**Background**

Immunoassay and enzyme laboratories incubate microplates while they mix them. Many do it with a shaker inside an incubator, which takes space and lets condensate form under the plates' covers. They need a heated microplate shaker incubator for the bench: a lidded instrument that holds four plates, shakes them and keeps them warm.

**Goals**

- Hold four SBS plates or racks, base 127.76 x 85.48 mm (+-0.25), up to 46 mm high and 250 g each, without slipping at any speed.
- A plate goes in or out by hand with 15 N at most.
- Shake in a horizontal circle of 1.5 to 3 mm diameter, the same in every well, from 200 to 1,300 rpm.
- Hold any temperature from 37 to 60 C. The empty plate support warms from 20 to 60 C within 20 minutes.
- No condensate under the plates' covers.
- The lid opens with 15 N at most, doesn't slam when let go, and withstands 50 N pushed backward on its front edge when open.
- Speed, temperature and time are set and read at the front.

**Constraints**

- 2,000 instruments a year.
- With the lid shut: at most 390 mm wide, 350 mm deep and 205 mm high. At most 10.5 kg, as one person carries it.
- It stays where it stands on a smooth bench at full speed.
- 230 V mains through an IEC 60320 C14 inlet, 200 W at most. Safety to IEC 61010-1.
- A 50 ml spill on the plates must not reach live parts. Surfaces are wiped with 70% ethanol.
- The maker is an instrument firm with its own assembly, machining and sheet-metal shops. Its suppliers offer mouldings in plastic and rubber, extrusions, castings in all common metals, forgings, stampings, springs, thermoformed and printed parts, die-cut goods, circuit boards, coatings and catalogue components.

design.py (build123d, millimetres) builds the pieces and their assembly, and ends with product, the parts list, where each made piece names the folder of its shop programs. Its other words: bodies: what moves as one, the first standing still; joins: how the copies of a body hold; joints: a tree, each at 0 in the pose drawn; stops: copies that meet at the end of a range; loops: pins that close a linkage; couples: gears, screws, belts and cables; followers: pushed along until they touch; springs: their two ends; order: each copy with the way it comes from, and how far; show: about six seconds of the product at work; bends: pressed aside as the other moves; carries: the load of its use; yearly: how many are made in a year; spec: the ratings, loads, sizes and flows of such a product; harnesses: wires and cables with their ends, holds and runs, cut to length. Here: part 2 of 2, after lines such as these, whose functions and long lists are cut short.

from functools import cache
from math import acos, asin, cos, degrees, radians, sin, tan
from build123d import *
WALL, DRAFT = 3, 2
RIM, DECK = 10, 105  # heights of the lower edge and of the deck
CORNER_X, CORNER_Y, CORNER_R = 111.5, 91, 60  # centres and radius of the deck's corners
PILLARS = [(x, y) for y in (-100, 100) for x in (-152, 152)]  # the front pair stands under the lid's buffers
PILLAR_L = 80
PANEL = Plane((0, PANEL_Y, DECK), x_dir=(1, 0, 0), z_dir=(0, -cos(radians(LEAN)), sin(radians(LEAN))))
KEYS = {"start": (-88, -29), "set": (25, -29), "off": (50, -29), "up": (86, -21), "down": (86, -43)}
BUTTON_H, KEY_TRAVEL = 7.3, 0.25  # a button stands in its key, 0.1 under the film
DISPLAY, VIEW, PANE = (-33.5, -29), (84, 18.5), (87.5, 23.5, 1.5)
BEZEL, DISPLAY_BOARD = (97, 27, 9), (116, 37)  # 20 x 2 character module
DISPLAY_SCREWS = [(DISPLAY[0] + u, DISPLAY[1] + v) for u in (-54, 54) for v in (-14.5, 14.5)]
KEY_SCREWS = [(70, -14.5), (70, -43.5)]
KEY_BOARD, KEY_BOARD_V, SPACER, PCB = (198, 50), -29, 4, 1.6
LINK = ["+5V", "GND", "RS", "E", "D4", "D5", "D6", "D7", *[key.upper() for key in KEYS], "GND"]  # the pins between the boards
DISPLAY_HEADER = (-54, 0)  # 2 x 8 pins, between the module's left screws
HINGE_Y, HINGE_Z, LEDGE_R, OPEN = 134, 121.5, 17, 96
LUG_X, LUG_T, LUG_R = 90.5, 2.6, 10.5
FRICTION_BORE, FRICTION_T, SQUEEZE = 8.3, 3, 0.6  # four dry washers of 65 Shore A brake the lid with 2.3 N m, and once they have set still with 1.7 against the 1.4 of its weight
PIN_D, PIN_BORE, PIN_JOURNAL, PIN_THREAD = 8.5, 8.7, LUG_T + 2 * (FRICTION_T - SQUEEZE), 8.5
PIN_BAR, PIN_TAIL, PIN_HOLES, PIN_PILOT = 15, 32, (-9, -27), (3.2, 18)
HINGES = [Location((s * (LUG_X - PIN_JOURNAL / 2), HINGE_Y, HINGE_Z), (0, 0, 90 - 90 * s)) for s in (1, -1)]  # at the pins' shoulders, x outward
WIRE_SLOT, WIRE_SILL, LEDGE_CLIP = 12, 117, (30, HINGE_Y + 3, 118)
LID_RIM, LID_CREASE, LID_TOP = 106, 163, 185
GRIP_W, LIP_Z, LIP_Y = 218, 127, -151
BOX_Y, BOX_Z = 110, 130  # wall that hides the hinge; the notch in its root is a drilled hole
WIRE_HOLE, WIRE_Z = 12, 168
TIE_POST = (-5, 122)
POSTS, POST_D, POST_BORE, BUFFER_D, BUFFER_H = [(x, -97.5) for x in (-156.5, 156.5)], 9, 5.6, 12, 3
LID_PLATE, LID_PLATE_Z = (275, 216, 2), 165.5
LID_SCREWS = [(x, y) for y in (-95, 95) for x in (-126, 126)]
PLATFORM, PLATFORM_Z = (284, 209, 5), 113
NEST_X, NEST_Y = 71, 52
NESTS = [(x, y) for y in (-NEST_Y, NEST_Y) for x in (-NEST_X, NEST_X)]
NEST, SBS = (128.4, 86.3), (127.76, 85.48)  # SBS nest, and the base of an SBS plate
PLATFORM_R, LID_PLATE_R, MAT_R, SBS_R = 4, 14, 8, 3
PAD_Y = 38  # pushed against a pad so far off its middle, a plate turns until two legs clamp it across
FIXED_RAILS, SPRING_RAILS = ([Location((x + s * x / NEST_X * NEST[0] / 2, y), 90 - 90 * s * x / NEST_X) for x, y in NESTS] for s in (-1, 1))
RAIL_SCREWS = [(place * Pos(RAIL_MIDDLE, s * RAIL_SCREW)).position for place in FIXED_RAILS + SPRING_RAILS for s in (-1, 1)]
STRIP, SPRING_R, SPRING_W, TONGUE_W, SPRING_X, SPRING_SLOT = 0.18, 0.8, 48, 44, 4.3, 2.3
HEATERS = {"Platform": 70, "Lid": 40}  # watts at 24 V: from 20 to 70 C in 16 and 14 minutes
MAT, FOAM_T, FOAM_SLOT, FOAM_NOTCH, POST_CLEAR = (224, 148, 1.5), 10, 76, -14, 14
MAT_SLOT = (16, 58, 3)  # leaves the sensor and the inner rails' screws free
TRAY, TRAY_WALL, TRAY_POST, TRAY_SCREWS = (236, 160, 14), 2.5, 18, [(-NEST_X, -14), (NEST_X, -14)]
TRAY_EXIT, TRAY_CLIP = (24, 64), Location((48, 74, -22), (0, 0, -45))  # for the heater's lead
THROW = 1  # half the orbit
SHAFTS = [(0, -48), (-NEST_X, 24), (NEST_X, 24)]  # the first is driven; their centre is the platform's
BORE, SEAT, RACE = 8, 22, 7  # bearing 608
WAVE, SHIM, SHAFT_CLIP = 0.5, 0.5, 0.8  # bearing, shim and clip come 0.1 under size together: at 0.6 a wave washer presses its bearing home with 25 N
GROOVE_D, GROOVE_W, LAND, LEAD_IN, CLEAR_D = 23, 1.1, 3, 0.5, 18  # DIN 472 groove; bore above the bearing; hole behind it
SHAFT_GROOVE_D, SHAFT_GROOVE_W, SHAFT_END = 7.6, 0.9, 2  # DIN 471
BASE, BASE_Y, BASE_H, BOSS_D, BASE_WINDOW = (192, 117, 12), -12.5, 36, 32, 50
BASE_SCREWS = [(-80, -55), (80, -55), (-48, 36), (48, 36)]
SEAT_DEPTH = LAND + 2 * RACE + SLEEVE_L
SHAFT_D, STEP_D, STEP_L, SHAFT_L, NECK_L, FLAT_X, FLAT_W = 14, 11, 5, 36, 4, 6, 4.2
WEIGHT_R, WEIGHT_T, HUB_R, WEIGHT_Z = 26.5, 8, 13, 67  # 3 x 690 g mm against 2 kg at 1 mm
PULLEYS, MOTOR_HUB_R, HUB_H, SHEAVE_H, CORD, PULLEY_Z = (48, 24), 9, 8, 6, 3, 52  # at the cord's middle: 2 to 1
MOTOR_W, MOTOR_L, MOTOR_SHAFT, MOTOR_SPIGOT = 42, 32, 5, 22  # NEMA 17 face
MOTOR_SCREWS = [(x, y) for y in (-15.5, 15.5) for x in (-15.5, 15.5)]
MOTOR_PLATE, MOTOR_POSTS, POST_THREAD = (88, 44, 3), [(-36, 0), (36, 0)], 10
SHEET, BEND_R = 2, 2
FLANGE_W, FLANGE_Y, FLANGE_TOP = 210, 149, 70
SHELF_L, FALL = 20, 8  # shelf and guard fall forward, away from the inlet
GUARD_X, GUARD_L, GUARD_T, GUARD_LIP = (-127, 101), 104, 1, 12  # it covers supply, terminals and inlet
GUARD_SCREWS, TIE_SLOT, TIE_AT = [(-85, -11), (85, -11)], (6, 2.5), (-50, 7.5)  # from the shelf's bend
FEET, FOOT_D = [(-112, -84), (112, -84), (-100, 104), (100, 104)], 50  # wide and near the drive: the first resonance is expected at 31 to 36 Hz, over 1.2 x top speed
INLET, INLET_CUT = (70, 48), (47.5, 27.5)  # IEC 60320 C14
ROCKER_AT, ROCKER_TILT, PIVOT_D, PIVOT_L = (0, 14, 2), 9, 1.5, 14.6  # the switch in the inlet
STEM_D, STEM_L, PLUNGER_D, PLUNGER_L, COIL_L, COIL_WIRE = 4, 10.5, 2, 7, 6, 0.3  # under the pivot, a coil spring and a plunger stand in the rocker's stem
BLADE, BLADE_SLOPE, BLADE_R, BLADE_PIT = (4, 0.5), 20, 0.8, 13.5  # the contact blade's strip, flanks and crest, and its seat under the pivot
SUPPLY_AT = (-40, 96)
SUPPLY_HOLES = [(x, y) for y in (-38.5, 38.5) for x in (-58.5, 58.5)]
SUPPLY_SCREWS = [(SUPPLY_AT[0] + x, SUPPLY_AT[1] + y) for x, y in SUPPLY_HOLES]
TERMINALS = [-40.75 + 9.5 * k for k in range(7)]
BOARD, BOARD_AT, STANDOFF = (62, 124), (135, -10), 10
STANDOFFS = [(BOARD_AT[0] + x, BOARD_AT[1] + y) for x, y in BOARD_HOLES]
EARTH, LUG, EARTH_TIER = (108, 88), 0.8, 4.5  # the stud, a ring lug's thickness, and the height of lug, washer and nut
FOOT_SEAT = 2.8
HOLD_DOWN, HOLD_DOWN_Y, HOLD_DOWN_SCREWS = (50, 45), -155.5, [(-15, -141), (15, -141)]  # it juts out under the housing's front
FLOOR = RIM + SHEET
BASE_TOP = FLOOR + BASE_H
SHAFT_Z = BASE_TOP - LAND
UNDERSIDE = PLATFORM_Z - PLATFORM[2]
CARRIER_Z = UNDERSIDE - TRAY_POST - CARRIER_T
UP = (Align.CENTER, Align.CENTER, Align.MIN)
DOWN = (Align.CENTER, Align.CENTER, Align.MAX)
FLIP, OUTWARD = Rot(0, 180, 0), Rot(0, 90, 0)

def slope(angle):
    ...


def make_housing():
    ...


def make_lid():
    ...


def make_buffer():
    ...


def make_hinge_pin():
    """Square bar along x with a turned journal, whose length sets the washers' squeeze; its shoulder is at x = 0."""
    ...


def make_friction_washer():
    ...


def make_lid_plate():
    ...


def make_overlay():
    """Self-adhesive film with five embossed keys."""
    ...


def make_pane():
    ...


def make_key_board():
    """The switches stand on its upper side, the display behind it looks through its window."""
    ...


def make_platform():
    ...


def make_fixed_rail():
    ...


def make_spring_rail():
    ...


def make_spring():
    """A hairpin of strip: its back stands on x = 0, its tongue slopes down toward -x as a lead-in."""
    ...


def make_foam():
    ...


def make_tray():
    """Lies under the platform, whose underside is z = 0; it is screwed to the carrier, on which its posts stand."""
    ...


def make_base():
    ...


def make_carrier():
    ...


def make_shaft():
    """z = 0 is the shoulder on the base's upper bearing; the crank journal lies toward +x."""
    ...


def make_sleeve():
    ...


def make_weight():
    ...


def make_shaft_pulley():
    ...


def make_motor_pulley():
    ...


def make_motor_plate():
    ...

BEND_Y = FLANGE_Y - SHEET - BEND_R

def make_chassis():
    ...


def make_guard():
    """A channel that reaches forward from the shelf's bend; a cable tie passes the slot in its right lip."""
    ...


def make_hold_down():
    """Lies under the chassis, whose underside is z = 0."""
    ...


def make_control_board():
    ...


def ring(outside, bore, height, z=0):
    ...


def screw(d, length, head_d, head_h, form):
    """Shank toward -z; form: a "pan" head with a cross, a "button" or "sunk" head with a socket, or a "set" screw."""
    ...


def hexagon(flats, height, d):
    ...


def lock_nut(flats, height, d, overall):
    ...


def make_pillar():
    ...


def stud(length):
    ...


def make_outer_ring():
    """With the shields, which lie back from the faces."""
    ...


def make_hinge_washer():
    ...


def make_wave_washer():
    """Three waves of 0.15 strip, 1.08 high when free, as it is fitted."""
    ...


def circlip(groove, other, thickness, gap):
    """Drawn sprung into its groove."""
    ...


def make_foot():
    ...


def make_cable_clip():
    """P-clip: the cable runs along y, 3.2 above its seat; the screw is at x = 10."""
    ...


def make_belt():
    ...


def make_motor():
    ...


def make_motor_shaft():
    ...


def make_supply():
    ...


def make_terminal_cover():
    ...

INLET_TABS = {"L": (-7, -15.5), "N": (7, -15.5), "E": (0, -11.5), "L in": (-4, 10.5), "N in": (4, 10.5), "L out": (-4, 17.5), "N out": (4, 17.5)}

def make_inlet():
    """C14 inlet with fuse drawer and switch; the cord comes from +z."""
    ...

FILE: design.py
def make_rocker():
    with BuildPart() as rocker:
        with BuildSketch(Plane.XZ):
            Polygon((-8.8, 3.2), (-8.2, -3), (8.2, -3), (8.8, 3.2), (0, 1.8), align=None)
        extrude(amount=6.3, both=True)
        Cylinder(PIVOT_D / 2, PIVOT_L, rotation=(90, 0, 0))
        Cylinder(STEM_D / 2, STEM_L, align=DOWN)
        Cylinder(PLUNGER_D / 2 + 0.05, STEM_L, align=DOWN, mode=Mode.SUBTRACT)
    return rocker.part


def make_plunger():
    with BuildPart() as plunger:
        Cylinder(PLUNGER_D / 2, PLUNGER_L - PLUNGER_D / 2, align=DOWN)
        with Locations((0, 0, PLUNGER_D / 2 - PLUNGER_L)):
            Sphere(PLUNGER_D / 2)
    return plunger.part


def make_blade():
    """z = 0 is the rocker's pivot; the plunger snaps over the crest."""
    width, thickness = BLADE
    reach = (COIL_L + PLUNGER_L - PLUNGER_D / 2) * cos(radians(BLADE_SLOPE + ROCKER_TILT)) + PLUNGER_D / 2
    with BuildPart() as blade:
        for inset, mode in ((0, Mode.ADD), (thickness, Mode.SUBTRACT)):
            height = BLADE_PIT - (reach + inset) / cos(radians(BLADE_SLOPE))
            with BuildSketch(Plane.XZ) as roof, Locations((0, -BLADE_PIT)):
                Polygon((-height / slope(BLADE_SLOPE), 0), (height / slope(BLADE_SLOPE), 0), (0, height), align=None)
                fillet(roof.vertices().sort_by(Axis.Y)[-1], BLADE_R - inset)
            extrude(amount=width / 2, both=True, mode=mode)
    return blade.part


def make_display():
    """The board's front is z = 0; a pin header stands on it, with feet for the key board's pads."""
    with BuildPart() as display:
        Box(*DISPLAY_BOARD, PCB, align=DOWN)
        Box(*BEZEL, align=UP)
        with Locations((0, 0, BEZEL[2])):
            Box(VIEW[0] + 2, VIEW[1] + 2, 1, align=DOWN, mode=Mode.SUBTRACT)
            add(make_screen(), mode=Mode.SUBTRACT)
        with Locations(*[(u - DISPLAY[0], v - DISPLAY[1]) for u, v in DISPLAY_SCREWS]):
            Hole(1.7)
        with Locations(DISPLAY_HEADER):
            Box(2 * 2.54, 8 * 2.54, 2.5, align=UP)
            with GridLocations(2.54, 2.54, 2, 8):
                Box(0.64, 0.64, SPACER, align=UP)
            with Locations((0, 0, SPACER)), GridLocations(4.8, 2.54, 2, 8):
                Box(2.9, 0.64, 0.64, align=DOWN)
    return display.part


def make_screen():
    """The lit glass, under the bezel's lip."""
    with BuildPart() as screen:
        with Locations((0, 0, -0.6)):
            Box(VIEW[0] + 6, VIEW[1] + 5, 2.2, align=DOWN)
    return screen.part


def make_switch():
    with BuildPart() as switch:
        Box(6, 6, 3.5, align=UP)
        with GridLocations(0, 4.5, 1, 2):
            Box(9, 0.7, 0.3, align=UP)
        with Locations((0, 0, 3.5)):
            Hole(1.85, 1.3)
    return switch.part


def make_button():
    with BuildPart() as button:
        with Locations((0, 0, BUTTON_H)):
            Cylinder(1.75, BUTTON_H - 2.7, align=DOWN)
    return button.part


def make_mat():
    with BuildPart() as mat:
        with BuildSketch():
            RectangleRounded(*MAT[:2], MAT_R)
            RectangleRounded(*MAT_SLOT, mode=Mode.SUBTRACT)
            with Locations(*NESTS):
                Circle(POST_CLEAR / 2, mode=Mode.SUBTRACT)
        extrude(amount=MAT[2])
        with Locations((14, 0)):  # the leads' patch
            Box(10, 12, MAT[2] + 3, align=UP)
    return mat.part


def make_cut_out():
    with BuildPart() as cut_out:
        Box(8, 18, 4, align=UP)
    return cut_out.part


def make_sensor():
    with BuildPart() as sensor:
        Cylinder(4, LUG, align=UP)
        with Locations((0, 5)):
            Box(4, 6, LUG, align=UP)
        with Locations((0, 10)):
            Box(4, 8, 4.5, align=UP)
        Hole(2.15)
    return sensor.part


def labware(flange, height, step, pitch, well_d, depth):
    """An SBS plate: its base to the flange's height, its body so much narrower a side, and its wells; solid between them"""
    with BuildPart() as plate:
        with BuildSketch():
            RectangleRounded(*SBS, SBS_R)
        extrude(amount=flange)
        with BuildSketch(Plane.XY.offset(flange)):
            RectangleRounded(SBS[0] - 2 * step, SBS[1] - 2 * step, SBS_R)
        extrude(amount=height - flange)
        with Locations((0, 0, height)), GridLocations(pitch, pitch, round(108 / pitch), round(72 / pitch)):
            Hole(well_d / 2, depth)
    return plate.part


def make_pcr_plate():
    with BuildPart() as plate:
        add(labware(2.41, 10.5, 1.6, 4.5, 3, 9))
        for apart, size in (((81, SBS[1] - 3.2), (4.5, 3)), ((SBS[0] - 3.2, 70), (3, 4.5))):  # gripper holes
            with Locations((0, 0, 6.5)), GridLocations(*apart, 2, 2):
                Box(*size, 5, mode=Mode.SUBTRACT)
    return plate.part


def make_deep_plate():
    with BuildPart() as plate:
        add(labware(2.41, 43.5, 2, 9, 7, 41))
        with GridLocations(18, SBS[1] - 4, 7, 2):  # ribs
            Box(1, 1.2, 43.5, align=UP)
    return plate.part


# ---------------------------------------------------------------- places
ORBIT = Pos(THROW, 0, 0)
ON_PLATFORM = ORBIT * Pos(0, 0, PLATFORM_Z)
LID = Pos(0, HINGE_Y, HINGE_Z) * Rot(-OPEN, 0, 0) * Pos(0, -HINGE_Y, -HINGE_Z)
HEATED = [ORBIT * Pos(0, 0, UNDERSIDE) * FLIP, LID * Pos(0, 0, LID_PLATE_Z + LID_PLATE[2])]  # the backs of both plates
ON_PANEL = PANEL.location
ON_KEY_BOARD = ON_PANEL * Pos(0, 0, -WALL - SPACER)
ON_DISPLAY = ON_KEY_BOARD * Pos(*DISPLAY, -PCB - SPACER)
ON_INLET = Plane((INLET[0], FLANGE_Y, INLET[1]), x_dir=(0, 0, 1), z_dir=(0, 1, 0)).location
ON_ROCKER = ON_INLET * Location(ROCKER_AT, (0, -ROCKER_TILT, 0))
ON_SHELF = Location((0, BEND_Y, FLANGE_TOP), (FALL, 0, 0)) * Pos(0, 0, SHEET + BEND_R)
CLIPS = [ORBIT * Pos(0, 0, UNDERSIDE) * TRAY_CLIP * Rot(180, 0, 0), Pos(*LEDGE_CLIP) * Rot(0, 0, -90) * Rot(180, 0, 0)]
YAW = degrees(asin((NEST[1] - SBS[1]) / (SBS[0] - 2 * SBS_R)))  # of a plate between two legs
PLATES = [ON_PLATFORM * Location((x - ((NEST[0] - SBS[0]) / 2 + PAD_Y * slope(YAW)) * x / NEST_X, y), YAW) for x, y in NESTS]  # pushed against the pads
LOWER_RACE = BASE_TOP - SEAT_DEPTH
BEARINGS = [Pos(x + dx, y, z) for dx, z in ((0, LOWER_RACE), (0, SHAFT_Z - RACE), (THROW, SHAFT_Z + SHAFT_L)) for x, y in SHAFTS]
SHAFT_ENDS = [Pos(*p, LOWER_RACE) * FLIP for p in SHAFTS] + [ORBIT * Pos(*p, SHAFT_Z + SHAFT_L + RACE) for p in SHAFTS]

if __name__ == "__main__":
    m3x4, m3x8 = (screw(3, length, 5.6, 2.4, "pan") for length in (4, 8))
    m4x5, m4x8, m4x10 = (screw(4, length, 8, 3.1, "pan") for length in (5, 8, 10))
    sunk_tapping, pin_screw, clip_screw = screw(2.9, 13, 5.5, 0, "sunk"), screw(3.9, 32, 7.4, 3.2, "pan"), screw(3.9, 13, 7.4, 3.2, "pan")
    base_screw, hinge_screw, platform_screw = screw(5, 12, 9.5, 2.75, "button"), screw(5, 8, 9.5, 2.75, "button"), screw(4, 30, 8.96, 0, "sunk")
    display_screw, key_screw, set_screw = screw(3, 20, 6.72, 0, "sunk"), screw(3, 16, 6.72, 0, "sunk"), screw(4, 6, 0, 0, "set")
    m3_nut, m4_nut, spacer, washer = lock_nut(5.5, 2.4, 3, 4), hexagon(7, 3.2, 4), ring(6, 3.2, SPACER), ring(18, 4.3, 1, -FOOT_SEAT)
    inner_ring, outer_ring, insert, standoff = ring(12.5, BORE, RACE), make_outer_ring(), ring(5, 4, 8, -8), ring(4.2, 3, STANDOFF)
    bore_clip, shaft_clip = circlip(GROOVE_D, 18, 1, 5), circlip(SHAFT_GROOVE_D, 10.6, SHAFT_CLIP, 1.8)
    foot, pillar, shaft, sleeve, weight, spring = make_foot(), make_pillar(), make_shaft(), make_sleeve(), make_weight(), make_spring()
    mat, foam, cut_out, sensor, clip = make_mat(), make_foam(), make_cut_out(), make_sensor(), make_cable_clip()
    pin, friction, wave, buffer, switch, button = make_hinge_pin(), make_friction_washer(), make_wave_washer(), make_buffer(), make_switch(), make_button()
    assembly = Compound(children=[
        Pos(0, 0, RIM) * make_chassis(),  # Chassis-1
        *[ON_SHELF * Pos(*p, -SHEET) * FLIP * (ring(7.9, 4, 2) + ring(5.4, 4, 0.9, -0.9)) for p in GUARD_SCREWS],  # Clinch nut
        *[Pos(*p, FLOOR) * (ring(7.9, 4, 2) + ring(5.4, 4, 0.9, -0.9)) for p in HOLD_DOWN_SCREWS],  # Clinch nut
        ON_SHELF * make_guard(),  # Splash guard-1
        *[ON_SHELF * Pos(*p, GUARD_T) * m4x8 for p in GUARD_SCREWS],  # Guard screw
        *[Pos(*p, FLOOR) * FLIP * stud(10) for p in FEET],  # Foot stud
        *[Pos(*p, RIM) * foot for p in FEET],  # Foot
        *[Pos(*p, RIM) * washer for p in FEET],  # Foot washer
        *[Pos(*p, RIM - FOOT_SEAT) * FLIP * m4_nut for p in FEET],  # Foot nut
        Pos(0, 0, RIM) * make_hold_down(),  # Hold-down-1
        *[Pos(*p, RIM - SHEET) * FLIP * m4x8 for p in HOLD_DOWN_SCREWS],  # Hold-down screw
        *[Pos(*p, RIM) * standoff for p in STANDOFFS],  # Standoff
        Pos(*EARTH, RIM) * stud(12),  # Earth stud-1
        *[Pos(*EARTH, FLOOR + z + LUG) * ring(8, 4.3, 0.5) for z in (0, EARTH_TIER)],  # Earth washer
        *[Pos(*EARTH, FLOOR + z + LUG + 0.5) * m4_nut for z in (0, EARTH_TIER)],  # Earth nut
        Pos(*SUPPLY_AT, FLOOR) * make_supply(),  # Supply-1
        Pos(*SUPPLY_AT, FLOOR) * make_terminal_cover(),  # Terminal cover-1
        *[Pos(*p, RIM) * FLIP * m3x4 for p in SUPPLY_SCREWS],  # Supply screw
        ON_INLET * make_inlet(),  # Inlet-1
        ON_ROCKER * make_rocker(),  # Rocker-1
        ON_ROCKER * FLIP * ring(PLUNGER_D, PLUNGER_D - 2 * COIL_WIRE, COIL_L),  # Rocker spring-1
        ON_ROCKER * Pos(0, 0, -COIL_L) * make_plunger(),  # Rocker plunger-1
        ON_INLET * Pos(ROCKER_AT) * make_blade(),  # Contact blade-1
        Pos(*BOARD_AT, RIM + STANDOFF) * make_control_board(),  # Control board-1
        *[Pos(*p, RIM + STANDOFF + PCB) * m3x8 for p in STANDOFFS],  # M3 screw
        Pos(0, 0, FLOOR) * make_base(),  # Drive base-1
        *[Pos(*p, RIM) * FLIP * base_screw for p in BASE_SCREWS],  # Base screw
        *[place * outer_ring for place in BEARINGS],  # Outer ring
        *[place * inner_ring for place in BEARINGS],  # Inner ring
        *[Pos(*p, LOWER_RACE + RACE) * sleeve for p in SHAFTS],  # Bearing sleeve
        *[Pos(*p, SHAFT_Z) * shaft for p in SHAFTS],  # Eccentric shaft
        *[Pos(*p, SHAFT_Z) * bore_clip for p in SHAFTS],  # Bore circlip
        *[ORBIT * Pos(*p, CARRIER_Z + LAND) * FLIP * bore_clip for p in SHAFTS],  # Bore circlip
        *[place * wave for place in SHAFT_ENDS],  # Wave washer
        *[place * Pos(0, 0, WAVE) * ring(14, BORE + 0.06, SHIM) for place in SHAFT_ENDS],  # Shim
        *[place * Pos(0, 0, WAVE + SHIM) * shaft_clip for place in SHAFT_ENDS],  # Shaft circlip
        *[Pos(*p, WEIGHT_Z) * weight for p in SHAFTS],  # Counterweight
        *[Pos(x + FLAT_X + 6, y, WEIGHT_Z + WEIGHT_T / 2) * OUTWARD * set_screw for x, y in SHAFTS],  # Set screw
        Pos(*SHAFTS[0], PULLEY_Z) * make_shaft_pulley(),  # Shaft pulley-1
        Pos(FLAT_X + 6, SHAFTS[0][1], PULLEY_Z + HUB_H / 2) * OUTWARD * set_screw,  # Set screw-4
        Pos(0, 0, PULLEY_Z) * make_motor_pulley(),  # Motor pulley-1
        Pos(MOTOR_SHAFT / 2 + 5.5, 0, PULLEY_Z + HUB_H / 2) * OUTWARD * set_screw,  # Set screw-5
        Pos(0, 0, PULLEY_Z + HUB_H + SHEAVE_H / 2) * make_belt(),  # Belt-1
        Pos(0, 0, BASE_TOP) * make_motor(),  # Motor-1
        Pos(0, 0, BASE_TOP) * make_motor_shaft(),  # Motor shaft-1
        Pos(0, 0, BASE_TOP) * make_motor_plate(),  # Motor plate-1
        *[Pos(*p, BASE_TOP + MOTOR_PLATE[2]) * m3x8 for p in MOTOR_SCREWS],  # M3 screw
        *[Pos(*p, BASE_TOP + MOTOR_PLATE[2]) * m4x10 for p in MOTOR_POSTS],  # Motor plate screw
        ORBIT * Pos(0, 0, CARRIER_Z) * make_carrier(),  # Carrier-1
        ORBIT * Pos(0, 0, UNDERSIDE) * make_tray(),  # Tray-1
        *[ORBIT * Pos(*p, UNDERSIDE - TRAY_POST + TRAY_WALL) * m4x10 for p in TRAY_SCREWS],  # Tray screw
        ORBIT * Pos(0, 0, UNDERSIDE) * make_platform(),  # Platform-1
        *[ON_PLATFORM * Pos(*p, -0.12) * platform_screw for p in NESTS],  # Platform screw
        *[ON_PLATFORM * place * make_fixed_rail() for place in FIXED_RAILS],  # Fixed rail
        *[ON_PLATFORM * place * make_spring_rail() for place in SPRING_RAILS],  # Spring rail
        *[ORBIT * Pos(p.X, p.Y, UNDERSIDE + 0.05) * FLIP * sunk_tapping for p in RAIL_SCREWS],  # Sunk tapping screw
        *[ON_PLATFORM * place * Pos(SPRING_X, 0) * spring for place in SPRING_RAILS],  # Plate spring
        HEATED[0] * mat,  # Platform heater mat-1
        HEATED[1] * mat,  # Lid heater mat-1
        *[place * Pos(0, 0, MAT[2]) * foam for place in HEATED],  # Insulation foam
        *[place * Pos(-14, -1, MAT[2]) * cut_out for place in HEATED],  # Thermal cut-out
        *[place * sensor for place in HEATED],  # Sensor
        HEATED[0] * Pos(0, 0, LUG) * m4x5,  # Sensor screw-1
        HEATED[1] * Pos(0, 0, LUG) * lock_nut(7, 3.2, 4, 5),  # M4 lock nut-1
        LID * Pos(0, 0, LID_PLATE_Z) * FLIP * screw(4, 10, 7.6, 2.2, "button"),  # Centre screw-1
        *[place * clip for place in CLIPS],  # Cable clip
        *[place * Pos(10, 0, 2.4) * ring(9, 4.3, 0.8) for place in CLIPS],  # Clip washer
        *[place * Pos(10, 0, 3.2) * clip_screw for place in CLIPS],  # Clip screw
        make_housing(),  # Housing-1
        *[Pos(*p, FLOOR + PILLAR_L) * FLIP * insert for p in PILLARS],  # Insert
        *[Pos(*p, FLOOR) * pillar for p in PILLARS],  # Pillar
        *[Pos(*p, RIM) * FLIP * m4x10 for p in PILLARS],  # Pillar screw
        *[hinge * pin for hinge in HINGES],  # Hinge pin
        *[hinge * Pos(x, 0, PIN_BAR / 2) * pin_screw for hinge in HINGES for x in PIN_HOLES],  # Pin screw
        *[hinge * OUTWARD * Pos(0, 0, z - SQUEEZE / 2) * friction for hinge in HINGES for z in (0, (PIN_JOURNAL + LUG_T) / 2)],  # Friction washer
        *[hinge * OUTWARD * Pos(0, 0, PIN_JOURNAL) * make_hinge_washer() for hinge in HINGES],  # Hinge washer
        *[hinge * OUTWARD * Pos(0, 0, PIN_JOURNAL + 1) * hinge_screw for hinge in HINGES],  # Hinge screw
        LID * make_lid(),  # Lid-1
        LID * Pos(0, 0, LID_PLATE_Z) * FLIP * make_lid_plate(),  # Lid plate-1
        *[LID * Pos(*p, LID_PLATE_Z + 0.05) * FLIP * sunk_tapping for p in LID_SCREWS],  # Sunk tapping screw
        *[LID * Pos(*p, DECK) * buffer for p in POSTS],  # Buffer
        ON_PANEL * make_overlay(),  # Overlay-1
        ON_PANEL * Pos(*DISPLAY, -PANE[2]) * make_pane(),  # Pane-1
        ON_KEY_BOARD * Pos(0, 0, -PCB) * make_key_board(),  # Key board-1
        *[ON_KEY_BOARD * Location(key, 90) * switch for key in KEYS.values()],  # Key switch
        *[ON_KEY_BOARD * Pos(key) * button for key in KEYS.values()],  # Key button
        ON_DISPLAY * make_display(),  # Display-1
        ON_DISPLAY * Pos(0, 0, BEZEL[2]) * make_screen(),  # Screen-1
        *[ON_PANEL * Pos(*p, -0.09) * display_screw for p in DISPLAY_SCREWS],  # Display screw
        *[ON_PANEL * Pos(*p, -0.09) * key_screw for p in KEY_SCREWS],  # Key board screw
        *[ON_KEY_BOARD * Pos(p) * hexagon(5.5, SPACER, 3) for p in DISPLAY_SCREWS + KEY_SCREWS],  # Key board post
        *[ON_KEY_BOARD * Pos(*p, -PCB - SPACER) * spacer for p in DISPLAY_SCREWS],  # Spacer
        *[ON_KEY_BOARD * Pos(*p, -2 * PCB - SPACER) * FLIP * m3_nut for p in DISPLAY_SCREWS],  # M3 lock nut
        *[ON_KEY_BOARD * Pos(*p, -PCB) * FLIP * m3_nut for p in KEY_SCREWS],  # M3 lock nut
        PLATES[0] * labware(7.62, 14.35, 2.2, 9, 6.9, 11),  # Microplate-1
        PLATES[1] * make_pcr_plate(),  # PCR plate-1
        PLATES[2] * make_deep_plate(),  # Deep-well plate-1
        PLATES[3] * labware(39, 45.5, 2, 9, 5, 30),  # Tube rack-1
    ])


def made(folder, material, finish, **more):
    return {"folder": folder, "material": material, "finish": finish, **more}


def unit(name, material, finish, grams, **more):
    return {"bought": name, "material": material, "finish": finish, "grams": grams, **more}


def thread(male, d, pitch, z0, z1, at=(0, 0)):
    return {"male": male, "d": d, "pitch": pitch, "from": [*at, z0], "to": [*at, z1]}


SHELL, BLACK_ANODISED = "#e6e6e4 plastic", "#141416 anodised"
MOTOR = "brushless DC motor 24 V 15 W 3200 rpm, 42 x 32, with driver, PWM input and tacho output"
MAINS_INLET = "IEC appliance inlet with switch and fuse, C14, 10 A, snap-in, 2 mm, rocker 3 N, its spring 1.7 N/mm, free length 7.4"  # its drawer holds a 5 x 20 fuse, T 3.15 A
LCD = "character LCD module 2002, 20 x 2, 116 x 37, 5 V, with pin header"
TACT = "tactile switch 6 x 6 x 7.3, surface mount, 1.6 N"
SUPPLY = "enclosed power supply 24 V 150 W, 6.5 A, 159 x 97 x 30"  # 133 W of load at most
FOOT = "rubber foot 50 x 10, screw hole M4"
pieces = {
    "Housing": made("housing", "ABS V0", SHELL),
    "Lid": made("lid", "PC-ABS V0", SHELL),
    "Buffer": made("buffer", "silicone", "#f2f2f2 rubber"),
    "Hinge pin": made("hinge_pin", "stainless steel 303", "stainless steel"),
    "Friction washer": made("friction_washer", "rubber PU", "black rubber"),
    "Lid plate": made("lid_plate", "aluminium 5052-H32", BLACK_ANODISED),
    "Overlay": made("overlay", "PET", "#cfd0cc plastic", flexible=True),
    "Pane": made("pane", "PC", "clear"),
    "Key board": made("key_board", "FR4", "green"),
    "Control board": made("control_board", "FR4", "green"),
    "Platform": made("platform", "aluminium 6061-T6", BLACK_ANODISED, threads=[thread(False, 4, 0.7, 0, PLATFORM[2])]),
    "Fixed rail": made("fixed_rail", "acetal (POM)", "white plastic"),
    "Spring rail": made("spring_rail", "acetal (POM)", "white plastic"),
    "Plate spring": made("plate_spring", "stainless spring steel 301", "stainless steel", flexible=True),
    "Insulation foam": made("foam", "foam", "grey foam"),  # silicone sponge
    "Tray": made("tray", "PBT-GF30 V0", "black plastic"),
    "Carrier": made("carrier", "aluminium 6061-T6", "aluminium"),
    "Drive base": made("drive_base", "cast iron", "dark grey paint"),
    "Eccentric shaft": made("eccentric_shaft", "steel C45", "blackened steel"),
    "Bearing sleeve": made("bearing_sleeve", "aluminium 6061-T6", "aluminium"),
    "Counterweight": made("counterweight", "mild steel S235", "zinc steel"),
    "Shaft pulley": made("shaft_pulley", "aluminium 6061-T6", "aluminium"),
    "Motor pulley": made("motor_pulley", "aluminium 6061-T6", "aluminium"),
    "Motor plate": made("motor_plate", "mild steel S235", "zinc steel"),
    "Chassis": made("chassis", "galvanised steel DX51D", "zinc steel"),
    "Splash guard": made("splash_guard", "galvanised steel DX51D", "zinc steel"),
    "Hold-down": made("hold_down", "galvanised steel DX51D", "zinc steel"),
    "Motor": unit(MOTOR, "aluminium and copper", "black paint", 250, threads=[thread(False, 3, 0.5, 0, -6, p) for p in MOTOR_SCREWS]),
    "Motor shaft": unit(MOTOR, "steel", "steel", 7),
    "Belt": unit("round polyurethane belt 3 x 200, 85 Shore A, stretched 6%", "rubber PU", "green", 1.7),
    "Supply": unit(SUPPLY, "aluminium", "aluminium", 480, threads=[thread(False, 3, 0.5, 0, 2, p) for p in SUPPLY_HOLES]),  # a screw may enter 2 at most
    "Terminal cover": unit(SUPPLY, "pc", "clear", 2),
    "Inlet": unit(MAINS_INLET, "pa6", "black plastic", 27),
    "Rocker": unit(MAINS_INLET, "pc", "red plastic", 1.5),
    "Rocker spring": unit(MAINS_INLET, "spring steel", "steel", 0.04),
    "Rocker plunger": unit(MAINS_INLET, "pa6", "white plastic", 0.02),
    "Contact blade": unit(MAINS_INLET, "brass", "brass", 0.1),
    **{f"{name} heater mat": unit(f"self-adhesive silicone heater mat 24 V {watts} W, 224 x 148", "silicone", "#b5482a rubber", 75) for name, watts in HEATERS.items()},
    "Thermal cut-out": unit("bimetal thermostat 90 C, opens when hot, 5 A, 18 x 8 x 4, with leads", "ceramic", "white", 2),
    "Sensor": unit("NTC thermistor 10 k in an M4 ring lug, with leads", "copper", "tin", 1.5),
    "Display": unit(LCD, "glass-filled epoxy board", "black", 45),
    "Screen": unit(LCD, "glass", "#8468ff, lit", 12),
    "Key switch": unit(TACT, "pa6", "black plastic", 0.25),
    "Key button": unit(TACT, "pom", "grey plastic", 0.06),
    "Foot": unit(FOOT, "rubber", "black rubber", 20),
    "Foot washer": unit(FOOT, "zinc steel", "zinc steel", 1.9),
    "Pillar": unit("male-female hexagon standoff M4 x 80 + 8, 7 across flats, brass", "brass", "brass", 29, threads=[thread(True, 4, 0.7, PILLAR_L, PILLAR_L + 8), thread(False, 4, 0.7, 0, 10)]),
    "Earth washer": unit("toothed lock washer DIN 6798 A 4.3, 8 x 0.5", "spring steel", "zinc steel", 0.14),
    "Key board post": unit("hexagon standoff M3 x 4, female-female, 5.5 across flats, brass", "brass", "brass", 0.7, threads=[thread(False, 3, 0.5, 0, SPACER)]),
    "Hinge washer": unit("large or penny washer ISO7093 M5, 15 x 1, zinc steel", "mild steel", "zinc steel", 1.21),
    "Wave washer": unit("wave spring washer 8 x 14 x 0.15, for 8 mm shaft, 25 N", "spring steel", "blackened steel", 0.12, flexible=True),
    "Shim": unit("shim ring 8 x 14 x 0.5, steel, DIN 988", "steel strip, cold rolled", "steel", 0.407),
    "Spacer": unit("round spacer M3 x 4, bore 3.2, outside 6, nylon", "pa6", "white plastic", 0.1),
    "Cable clip": unit("nylon P-clip 4 mm, 10 wide, M4, black", "pa6", "black plastic", 0.55, flexible=True),
    "Bore circlip": unit("bore circlip DIN 472 22 x 1, groove 23 x 1.1", "spring steel", "blackened steel", 1, flexible=True),
    "Shaft circlip": unit("shaft circlip DIN 471 8 x 0.8, groove 7.6 x 0.9", "spring steel", "blackened steel", 0.24, flexible=True),
    "Sunk tapping screw": unit("countersunk thread-forming screw 2.9 x 13 for plastics", "stainless steel", "blackened steel", 0.6, threads=[thread(True, 2.9, -1.3, -1.3, -13)]),
    "Centre screw": {"bought": "ISO7380 M4x10", "finish": "blackened steel"},
    **{name: {"bought": size} for name, size in {
        "Outer ring": "BEARING 608", "Inner ring": "BEARING 608", "Insert": "INSERT M4x8", "Standoff": "STANDOFF M3x10", "Earth stud": "STUD M4x12",
        "Clinch nut": "CLINCH M4", "Guard screw": "ISO7045 M4x8", "Hold-down screw": "ISO7045 M4x8", "Foot stud": "STUD M4x10", "Foot nut": "ISO4032 M4", "Tray screw": "ISO7045 M4x10", "Hinge screw": "ISO7380 M5x8",
        "Pillar screw": "ISO7045 M4x10", "Supply screw": "ISO7045 M3x4", "M3 screw": "ISO7045 M3x8", "Base screw": "ISO7380 M5x12",
        "Motor plate screw": "ISO7045 M4x10", "Sensor screw": "ISO7045 M4x5", "Set screw": "ISO4026 M4x6", "Platform screw": "ISO10642 M4x30",
        "Display screw": "ISO10642 M3x20", "Key board screw": "ISO10642 M3x16", "Pin screw": "TAPPING 3.9x32", "Clip screw": "TAPPING 3.9x13",
        "Clip washer": "ISO7089 M4", "M3 lock nut": "ISO10511 M3", "M4 lock nut": "ISO10511 M4", "Earth nut": "ISO4032 M4"}.items()},
    "Microplate": unit("SBS microplate, 96 wells", "PP medical", "#c9c9c9 plastic", 65, prop=True),
    "PCR plate": unit("SBS PCR plate, 384 wells", "PP medical", "#2848e0 plastic", 30, prop=True),
    "Deep-well plate": unit("SBS deep-well plate, 96 wells", "PP medical", "#dcdde0 plastic", 110, prop=True),
    "Tube rack": unit("SBS rack for 96 microtubes", "PP medical", "#b4ee8e plastic", 90, prop=True),
}


def copies(name, *numbers):
    return [f"{name}-{n}" for n in numbers]


def first(name, count):
    return copies(name, *range(1, count + 1))


def put(names, way=None, travel=40, **more):
    names = [names] if isinstance(names, str) else names
    return {"put": names, "from": list(way), "travel": travel, **more} if way else {"put": names, **more}


def group(name, *steps):
    return {"group": name, "steps": list(steps)}


def at(place, *point):
    """A point of a placed piece, in the product's frame."""
    return [round(v, 2) for v in (place * Pos(*point)).position]


def way(place, *vector):
    return [round(v, 4) for v in (place * Pos(*vector)).position - place.position]


def joint(name, kind, on, place, axis, **more):
    return {"name": name, "type": kind, "on": on, "moves": name, "at": list(place), "axis": list(axis), **more}


def bearing(n):
    return [f"Outer ring-{n}", f"Inner ring-{n}"]


def retained(*numbers, toward):
    return [put(copies(name, *numbers), toward, 15) for name in ("Wave washer", "Shim", "Shaft circlip")]


def heater(n):
    return [MATS[n - 1], *[f"{name}-{n}" for name in ("Thermal cut-out", "Sensor", "Insulation foam")]]


X, Z, BELOW = (1, 0, 0), (0, 0, 1), (0, 0, -1)
FACING, BEHIND, LID_UP, LID_DOWN = way(ON_PANEL, *Z), way(ON_PANEL, *BELOW), way(LID, *Z), way(LID, *BELOW)
CRANKS = ["crank", "left idler", "right idler"]
WARE = {"microplate": "Microplate-1", "pcr plate": "PCR plate-1", "deep-well plate": "Deep-well plate-1", "tube rack": "Tube rack-1"}
MATS = [f"{name} heater mat-1" for name in HEATERS]
RAILS = first("Fixed rail", 4) + first("Spring rail", 4)
CLICK = ["Rocker plunger-1", "Contact blade-1"]

bodies = {
    "frame": ["Chassis-1"],
    **{name: [f"Eccentric shaft-{n}", f"Counterweight-{n}", f"Set screw-{n}", *copies("Inner ring", n, n + 3, n + 6),
              *[copy for part in ("Wave washer", "Shim", "Shaft circlip") for copy in copies(part, n, n + 3)]]
       for n, name in enumerate(CRANKS, 1)},
    "motor": ["Motor shaft-1", "Motor pulley-1", "Set screw-5"],
    "platform": ["Carrier-1", "Tray-1", "Platform-1", "Sensor screw-1", "Cable clip-1", "Clip washer-1", "Clip screw-1", *heater(1), *copies("Outer ring", 7, 8, 9), *copies("Bore circlip", 4, 5, 6),
                 *first("Tray screw", 2), *first("Platform screw", 4), *RAILS, *first("Sunk tapping screw", 16), *first("Plate spring", 4)],
    "lid": ["Lid-1", "Lid plate-1", "Centre screw-1", "M4 lock nut-1", *heater(2), *first("Buffer", 2), *copies("Sunk tapping screw", 17, 18, 19, 20)],
    "rocker": ["Rocker-1", "Rocker spring-1"],
    "plunger": ["Rocker plunger-1"],
    "terminal cover": ["Terminal cover-1"],
    **{f"{key} button": [f"Key button-{n}"] for n, key in enumerate(KEYS, 1)},
    **{name: [copy] for name, copy in WARE.items()},
}
bodies["crank"] += ["Shaft pulley-1", "Set screw-4"]

joints = [
    joint("motor", "hinge", "frame", (0, 0, BASE_TOP), Z),
    *[joint(name, "hinge", "frame", (*p, SHAFT_Z), Z) for name, p in zip(CRANKS, SHAFTS)],
    joint("platform", "hinge", "crank", at(ORBIT, *SHAFTS[0], CARRIER_Z), Z),
    joint("lid", "hinge", "frame", (0, HINGE_Y, HINGE_Z), X, range=[0, OPEN], holds_by=["Friction washer-1", "Lid-1"]),
    joint("rocker", "hinge", "frame", at(ON_INLET, *ROCKER_AT), way(ON_INLET, 0, 1, 0), range=[0, 2 * ROCKER_TILT], holds_by=CLICK),
    joint("plunger", "slide", "rocker", at(ON_ROCKER, 0, 0, -COIL_L), way(ON_ROCKER, *Z), range=[0, 1]),
    joint("terminal cover", "hinge", "frame", at(Pos(*SUPPLY_AT, FLOOR), 62.8, 0, 29.5), (0, -1, 0), range=[0, 95], holds_by="hand"),
    *[joint(f"{key} button", "slide", "frame", at(ON_KEY_BOARD, *p, 0), BEHIND, range=[0, KEY_TRAVEL]) for key, p in KEYS.items()],
    *[joint(name, "slide", "platform", at(place, 0, 0, 0), Z, range=[0, 300], loose=True) for name, place in zip(WARE, PLATES)],  # free once over the rails
]

order = [
    put("Chassis-1"),
    put([*first("Standoff", 4), "Earth stud-1"], BELOW, 20), put(first("Foot stud", 4), Z, 15), put(first("Clinch nut", 2), way(ON_SHELF, *BELOW), 10), put(copies("Clinch nut", 3, 4), Z, 10),
    put(["Supply-1", "Terminal cover-1"], (0, -1, 0.1), 300), put(first("Supply screw", 4), BELOW, 10),  # the supply comes in over the hold-down's nuts and under the shelf
    put(["Inlet-1", "Rocker-1", "Rocker spring-1", *CLICK], (0, 1, 0)),
    *[put(f"{name}-{n}", Z, 15) for n in (1, 2) for name in ("Earth washer", "Earth nut")],
    put("Control board-1", Z), put(first("M3 screw", 4), Z, 12),

    group("drive",
          put("Drive base-1"),
          *[put(bearing(n), Z) for n in (1, 2, 3)], put(first("Bearing sleeve", 3), Z),
          *[group(f"shaft {n}", put(f"Eccentric shaft-{n}"), put(bearing(n + 3), BELOW)) for n in (1, 2, 3)], *[put(f"@shaft {n}", Z) for n in (1, 2, 3)],
          put(first("Bore circlip", 3), Z, 50), *retained(1, 2, 3, toward=BELOW),
          group("motor", put(["Motor-1", "Motor shaft-1"]), put("Motor plate-1", Z), put(copies("M3 screw", 5, 6, 7, 8), Z, 12), put("Motor pulley-1", Z), put("Set screw-5", X, 15)),
          put("@motor", Z, 70), put(first("Motor plate screw", 2), Z, 15),
          put("Shaft pulley-1", Z, 50), put("Set screw-4", X, 15),
          put("Belt-1", in_place="wound"),  # endless: it is stretched over the pulleys' rims
          put(first("Counterweight", 3), Z), put(first("Set screw", 3), X, 15),
          group("carrier", put("Carrier-1"), *[put(bearing(n), BELOW, 15) for n in (7, 8, 9)], put(copies("Bore circlip", 4, 5, 6), BELOW, 10)),
          put("@carrier", Z, 20), *retained(4, 5, 6, toward=Z)),
    put("@drive", Z, 80), put(first("Base screw", 4), BELOW, 15),
    put("Splash guard-1", way(ON_SHELF, 0, 1, 0), 110), put(first("Guard screw", 2), way(ON_SHELF, *Z), 12),
    group("tray", put("Tray-1"), put("Cable clip-1", BELOW, 10), put("Clip washer-1", BELOW, 10), put("Clip screw-1", BELOW, 15)),
    put("@tray", Z, 30), put(first("Tray screw", 2), Z, 30),
    group("cover",
          put("Housing-1"), put(first("Insert", 4), BELOW, 15),
          group("keys", put("Key board-1"), *[put([f"Key switch-{n}", f"Key button-{n}"], FACING, 10) for n in range(1, 6)],
                put(first("Spacer", 4), BEHIND, 15), put(["Display-1", "Screen-1"], BEHIND, 20)),
          put([*first("Display screw", 4), *first("Key board screw", 2)], FACING, 25), put(first("Key board post", 6), BEHIND, 20),
          put("@keys", BEHIND, 20), put(first("M3 lock nut", 6), BEHIND, 12),
          put("Pane-1", FACING, 10), put("Overlay-1", FACING, 20),
          group("lid",
                put("Lid-1"),
                group("lid heater", put("Lid plate-1"), put(MATS[1], LID_UP), put(["Thermal cut-out-2", "Sensor-2"], LID_UP),
                      put("Centre screw-1", LID_DOWN, 15), put("M4 lock nut-1", LID_UP, 15), put("Insulation foam-2", LID_UP)),
                put("@lid heater", LID_DOWN, 80),
                put([*copies("Sunk tapping screw", 17, 18, 19, 20), *first("Buffer", 2)], LID_DOWN, 20),
                *[step for n, s in ((1, 1), (2, -1)) for step in (
                    put(f"Friction washer-{2 * n - 1}", (-s, 0, 0), 10), put(f"Hinge pin-{n}", (-s, 0, 0), 15),
                    *[put(copy, (s, 0, 0), 12) for copy in (f"Friction washer-{2 * n}", f"Hinge washer-{n}", f"Hinge screw-{n}")])]),
          put("@lid", Z, 60), put(first("Pin screw", 4), Z),
          put("Cable clip-2", BELOW), put("Clip washer-2", BELOW), put("Clip screw-2", BELOW), put(first("Pillar", 4), BELOW, 20)),
    put("@cover", Z, 110), put(first("Pillar screw", 4), BELOW, 15),
    *[put([f"Foot-{n}", f"Foot washer-{n}"], BELOW, 10) for n in range(1, 5)], put(first("Foot nut", 4), BELOW, 20),
    put("Hold-down-1", BELOW, 15), put(first("Hold-down screw", 2), BELOW, 20),
    group("platform",
          put("Platform-1"), group("rails", put(RAILS), put(first("Plate spring", 4), BELOW, 15)), put("@rails", Z, 20), put(first("Sunk tapping screw", 16), BELOW, 20),
          put(MATS[0], BELOW), put(["Thermal cut-out-1", "Sensor-1"], BELOW), put("Sensor screw-1", BELOW, 10), put("Insulation foam-1", BELOW)),
    put("@platform", Z, 60), put(first("Platform screw", 4), Z, 45),
    put(list(WARE.values()), Z, 20),
]


def tabs(**pins):
    """Push-on ends on the inlet's tabs."""
    places = {pin: at(ON_INLET, *INLET_TABS[tab], -26) for pin, tab in pins.items()}
    return {"on": "Inlet-1", "by": "spade 4.8", "at": [sum(v) / len(places) for v in zip(*places.values())], "out": [0, -1, 0], "pins": places}


def terminals(**pins):
    """Ferrules under the supply's screws."""
    places = {pin: at(Pos(*SUPPLY_AT, FLOOR), 77.5, TERMINALS[k], 15) for pin, k in pins.items()}
    return {"on": "Supply-1", "by": "ferrule", "at": [sum(v) / len(places) for v in zip(*places.values())], "out": list(X), "pins": places}


def earth_ring(z, out):
    return {"on": "Earth stud-1", "by": "ring M4", "at": [*EARTH, FLOOR + z], "out": out, "row": list(Z)}


def socket(ref, **more):
    return {"board": "Control board-1", "ref": ref, **more}


def lead(name, after, a, b, via, wires, cover=None, **more):
    """A harness with two ends."""
    return {"name": name, "after": after, "ends": {"a": a, "b": b}, "runs": [{"via": ["a", *via, "b"], "cover": cover} if cover else ["a", *via, "b"]],
            "wires": [[net, f"a.{p}", f"b.{q}", *rest] for net, p, q, *rest in wires], **more}


def heater_wires(n, name):
    """Net, size and current of the wire on each of a heater plug's four pins."""
    amps = round(HEATERS[name] / 24, 1)
    return [(f"FEED{n}", "AWG22 silicone red", amps), (f"HEAT{n}", "AWG22 silicone blue", amps), (f"NTC{n}", "AWG26 silicone white", 0), ("GND", "AWG26 silicone black", 0)]


def heater_harness(n, name, after, plug, holds, via):
    """Supply, cut-out, mat and switch in series, and the thermistor's pair; the units' leads are spliced under the tape"""
    place = HEATED[n - 1]
    back = way(place, 0, 1, 0)
    mat, cut_out, sensor, _ = heater(n)
    wires = heater_wires(n, name)
    leads = {end: {"on": copy, "by": "lead", "at": at(place, *p), "out": back, "row": way(place, *X), "pitch": 2}
             for end, copy, p in (("mat", mat, (14, 6, 3)), ("cut", cut_out, (-14, 8, 3.5)), ("ntc", sensor, (0, 14, 3)))}
    return {"name": name, "after": after, "ends": {"plug": plug, **leads},
            "holds": {"tape": {"by": "tape", "on": mat, "at": at(place, 0, 38, 3.8), "along": back}, **holds},
            "runs": [["plug", *via, "tape"], ["tape", 37, "mat"], ["tape", 35, "cut"], ["tape", 25, "ntc"]],
            "wires": [[f"MAT{n}", "cut.2", "mat.2", *wires[0][1:]],
                      *[[net, f"plug.{k}", to, *rest] for k, (to, (net, *rest)) in enumerate(zip(("cut.1", "mat.1", "ntc.1", "ntc.2"), wires), 1)]]}


def inline(out, mates, **more):
    """Half of the plug pair that lies in the tray, where the platform parts from the machine."""
    return {"on": "Tray-1", "by": "Micro-Fit 2x2", "at": at(ORBIT, -4, TRAY_EXIT[1], UNDERSIDE - 8), "out": [out, 0, 0], "mates": mates, **more}


def clipped(n):
    return {"by": f"Cable clip-{n}", "at": at(CLIPS[n - 1], 0, 0, 3.2), "along": way(CLIPS[n - 1], 0, -1, 0), "after": f"Clip screw-{n}"}


def tied(n, *place):
    return {"tie": f"Pillar-{n}", "at": at(Pos(PILLARS[n - 1]), *place), "along": list(BELOW), "after": f"Pillar-{n}"}


LIVE, NEUTRAL, PE = "0.75 mm2 brown", "0.75 mm2 blue", "0.75 mm2 green-yellow"
harnesses = [  # the mains stay on the earthed chassis; platform and lid get 24 V only
    lead("Switch links", "Inlet-1", tabs(L="L", N="N"), tabs(L="L in", N="N in"), [45], [("L", "L", "L", LIVE, 1.6), ("N", "N", "N", NEUTRAL, 1.6)]),
    lead("Mains", "Inlet-1", tabs(L="L out", N="N out"), terminals(L=6, N=5), [65], [("L1", "L", "L", LIVE, 1.6), ("N1", "N", "N", NEUTRAL, 1.6)]),
    lead("Inlet earth", "Inlet-1", tabs(PE="E"), earth_ring(0, [0, -1, 0]), [100], [("PE", "PE", 1, PE)]),
    lead("Supply earth", "Earth nut-1", terminals(PE=4), earth_ring(EARTH_TIER, [-1, 0, 0]), [65], [("PE", "PE", 1, PE)]),
    lead("24 V", "Control board-1", terminals(plus=0, minus=2), socket("J1"), [105], [("+24V", "plus", 1, "AWG18 red", 5.6), ("GND", "minus", 2, "AWG18 black", 5.6)]),
    lead("Motor", "@drive", {"on": "Motor-1", "by": "lead", "at": [10, -MOTOR_W / 2, 33], "out": [0, -1, 0], "row": list(Z)}, socket("J4"), [60, "tape", 70],
         [(net, k, k, f"AWG24 {colour}", amps) for k, (net, colour, amps) in enumerate((("+24VM", "red", 0.9), ("GND", "black", 0.9), ("PWM", "blue", 0), ("TACHO", "yellow", 0)), 1)],
         holds={"tape": {"by": "tape", "on": "Drive base-1", "at": [60, -28, FLOOR + BASE[2] + 2.2], "along": list(X)}}),
    lead("Panel", "Pillar-2", socket("J5", after="@cover"), {"board": "Key board-1", "ref": "J1"}, [140, "tie", 135],  # long enough to lift the cover clear of the tray
         [(net, k, k, "AWG28 grey", 0.05) for k, net in enumerate(LINK, 1)], holds={"tie": tied(2, -6, 0, 44)}),
    lead("Tray", "Tray-1", socket("J2", keyed="platform label", after="@tray"), inline(1, "Platform.plug"), [88, "tie", 85, "clip", 50],
         [(net, k, k, *rest) for k, (net, *rest) in enumerate(heater_wires(1, "Platform"), 1)], cover="sleeve",
         holds={"clip": clipped(1), "tie": {"tie": "Splash guard-1", "at": at(ON_SHELF, GUARD_X[1] + 2, TIE_AT[0], GUARD_LIP), "along": way(ON_SHELF, 0, 1, 0), "after": "@tray"}}),
    heater_harness(1, "Platform", "Sensor screw-1", inline(-1, "Tray.b", after="@platform"), {}, [65]),
    heater_harness(2, "Lid", "M4 lock nut-1", socket("J3", keyed="lid label", after="@cover"),
                   {"post": {"tie": "Lid-1", "at": at(LID, 0, TIE_POST[1], 149), "along": LID_DOWN, "after": "@lid heater"},
                    "clip": clipped(2), "deck": {"by": "tape", "on": "Housing-1", "at": [105, 109, DECK - WALL - 2.2], "along": [-1, 0, 0], "after": "Pillar-4"},
                    "high": tied(4, 0, 6, 66), "low": tied(4, 0, 6, 36)},
                   [150, "low", 31, "high", 68, "deck", 88, [58, 120, 100], "clip", 62, [6, HINGE_Y, HINGE_Z], "post", 105, at(LID, 0, BOX_Y + 1, WIRE_Z + 3)]),
]


def act(name, moved, start, end, grip, place, by, curve):
    return {"act": name, "joint": moved, "from": start, "to": end, "grip": grip, "at": place, "hold": "Chassis-1", "by": by, "curve": curve, "source": "worked"}


UNDER_LIP, ON_TOP = at(LID, 0, LIP_Y + 5, LIP_Z), at(LID, 0, -CORNER_Y, LID_TOP)
PLATE_SIDE, SPRUNG = at(PLATES[0], 0, 2.2 - SBS[1] / 2, 11), [["Plate spring-1", "Microplate-1"]]
BRAKED = [[copy, "Lid-1"] for copy in first("Friction washer", 4)]
acts = [
    act("switch on", "rocker", 0, 2 * ROCKER_TILT, "Rocker-1", at(ON_INLET, 7, 14, 6), ["Rocker spring-1", CLICK], [[0, 2.7], [6, 2.9], [9, 0.8], [12, -1.2], [18, -1.3]]),
    act("open lid", "lid", OPEN, 0, "Lid-1", UNDER_LIP, BRAKED, [[OPEN, 13.1], [66, 11.7], [23, 8.2], [0, 6.2]]),
    act("plate in nest", "microplate", 15, 0, "Microplate-1", PLATE_SIDE, SPRUNG, [[15, -0.6], [3.5, -0.6], [1.8, 11], [1.3, 5.7], [0, 5.7]]),
    act("shut lid", "lid", 0, OPEN, "Lid-1", ON_TOP, BRAKED, [[0, 12.2], [23, 9.8], [66, 5.6], [OPEN, 3.9]]),
    act("key press", "start button", 0, KEY_TRAVEL, "Key button-1", at(ON_PANEL, *KEYS["start"], 0), ["the bought switch's snap dome", "the film over it"],
        [[0, 1.4], [0.15, 4.4], [0.22, 4.1], [KEY_TRAVEL, 5.1]]),  # the finger bears on the film, which meets the button after 0.1 mm and takes 3.5 N at the end
    act("plate out of nest", "microplate", 0, 15, "Microplate-1", PLATE_SIDE, SPRUNG, [[0, 6.9], [1.3, 6.9], [1.8, 1.5], [3.5, 0.6], [15, 0.6]]),
]

LOCKED = [  # each screw, and the thread in which it is locked
    *zip(first("Set screw", 5), [*first("Counterweight", 3), "Shaft pulley-1", "Motor pulley-1"]), ("Sensor screw-1", "Platform-1"),
    *zip([*first("Platform screw", 4), *first("Tray screw", 2)], 6 * ["Carrier-1"]), *zip([*first("Base screw", 4), *first("Motor plate screw", 2)], 6 * ["Drive base-1"]),
    *zip(first("M3 screw", 8), first("Standoff", 4) + 4 * ["Motor-1"]),
    *zip(first("Pillar", 4), first("Insert", 4)), *zip(first("Pillar screw", 4), first("Pillar", 4)), *zip(first("Foot stud", 4), first("Foot nut", 4)),
    *zip(first("Guard screw", 2), first("Clinch nut", 2)), *zip(first("Hold-down screw", 2), copies("Clinch nut", 3, 4)), *zip(first("Supply screw", 4), 4 * ["Supply-1"]), *zip(first("Hinge screw", 2), first("Hinge pin", 2)),
    *zip([*first("Display screw", 4), *first("Key board screw", 2)], first("Key board post", 6)),
]

product = {
    "name": "Heated four-plate microplate shaker",
    "yearly": 2000,
    "pieces": pieces,
    "bodies": bodies,
    "joins": [
        *[["Chassis-1", copy, "press"] for copy in (*first("Standoff", 4), *first("Clinch nut", 4), *first("Foot stud", 4), "Earth stud-1")],
        ["Inlet-1", "Chassis-1", "snap"],
        *[[f"Inner ring-{n + 3}", f"Eccentric shaft-{n}", "press"] for n in (1, 2, 3)],
        *[[f"Outer ring-{n}", "Drive base-1" if n <= 6 else "Carrier-1", "glue"] for n in range(1, 10)],  # retaining compound, as the load turns round them
        *[[*pair, "glue"] for pair in LOCKED],  # thread lock that is safe on plastics, and that a key undoes
        *[[copy, "Housing-1", "press"] for copy in first("Insert", 4)],  # knurled, and melted in
        *[[copy, "Lid-1", "press"] for copy in first("Buffer", 2)],
        ["Overlay-1", "Housing-1", "glue"], ["Pane-1", "Overlay-1", "glue"],
        *[[copy, "Key board-1", "solder"] for copy in (*first("Key switch", 5), "Display-1")],
        [MATS[0], "Platform-1", "glue"], [MATS[1], "Lid plate-1", "glue"],
        *[[f"{name}-{n}", MATS[n - 1], "glue"] for name in ("Thermal cut-out", "Insulation foam") for n in (1, 2)],  # silicone adhesive
    ],
    "joints": joints,
    "stops": [{"joint": "lid", "at": 0, "between": ["Lid-1", "Housing-1"]}, {"joint": "lid", "at": OPEN, "between": ["Buffer-1", "Housing-1"]},
              *[{"joint": "rocker", "at": end, "between": ["Rocker-1", "Inlet-1"]} for end in (0, 2 * ROCKER_TILT)]],
    "loops": [{"between": ["platform", name], "at": at(ORBIT, *p, CARRIER_Z), "axis": list(Z)} for name, p in zip(CRANKS[1:], SHAFTS[1:])],
    "couples": [{"follows": "crank", "drive": "motor", "between": ["Shaft pulley-1", "Motor pulley-1"], "belt": "Belt-1"}],
    "followers": [{"joint": "plunger", "between": CLICK, "toward": -1}],
    "springs": [{"copy": "Rocker spring-1", "from": ["rocker", at(ON_ROCKER, 0, 0, 0)], "to": ["plunger", at(ON_ROCKER, 0, 0, -COIL_L)]}],
    "bends": [[f"Plate spring-{n}", copy] for n, copy in enumerate(WARE.values(), 1)],
    "order": order,
    "harnesses": harnesses,
    "show": [{"move": {"rocker": 2 * ROCKER_TILT}, "seconds": 0.2}, {"light": True, "seconds": 0.3}, {"move": {"motor": 2880}, "seconds": 2.5, "steady": True}, {"move": {"lid": OPEN}, "seconds": 1.5},
             {"move": {"motor": 4320}, "seconds": 1, "steady": True}, {"move": {"lid": 0}, "seconds": 1.5}],
    "carries": [{"on": ["Platform-1"], "newtons": 10}],
    "spec": {"volts": 230, "watts": 150, "rpm": 1500, "grams": 9000, "size": [350, None, None], "range_c": [5, 70], "hot": {mat: 80 for mat in MATS},
             "mates": [["Platform-1", "SBS nest"], ["Microplate-1", "SBS plate"], ["Microplate-1", "wells 96"], ["PCR plate-1", "wells 384"]],
             "wetted": list(WARE.values()), "meets": ["water", "ethanol"],
             "work": [{"drive": "motor", "by": "motor", "out": "crank", "travel": 180, "newtons": 25, "rated": 45}],
             "loads": [{"on": "Platform-1", "newtons": 50, "way": list(X)}, {"on": "Platform-1", "newtons": 50, "way": list(BELOW)}, {"joint": "lid", "newtons": 50}],
             "acts": acts},
}
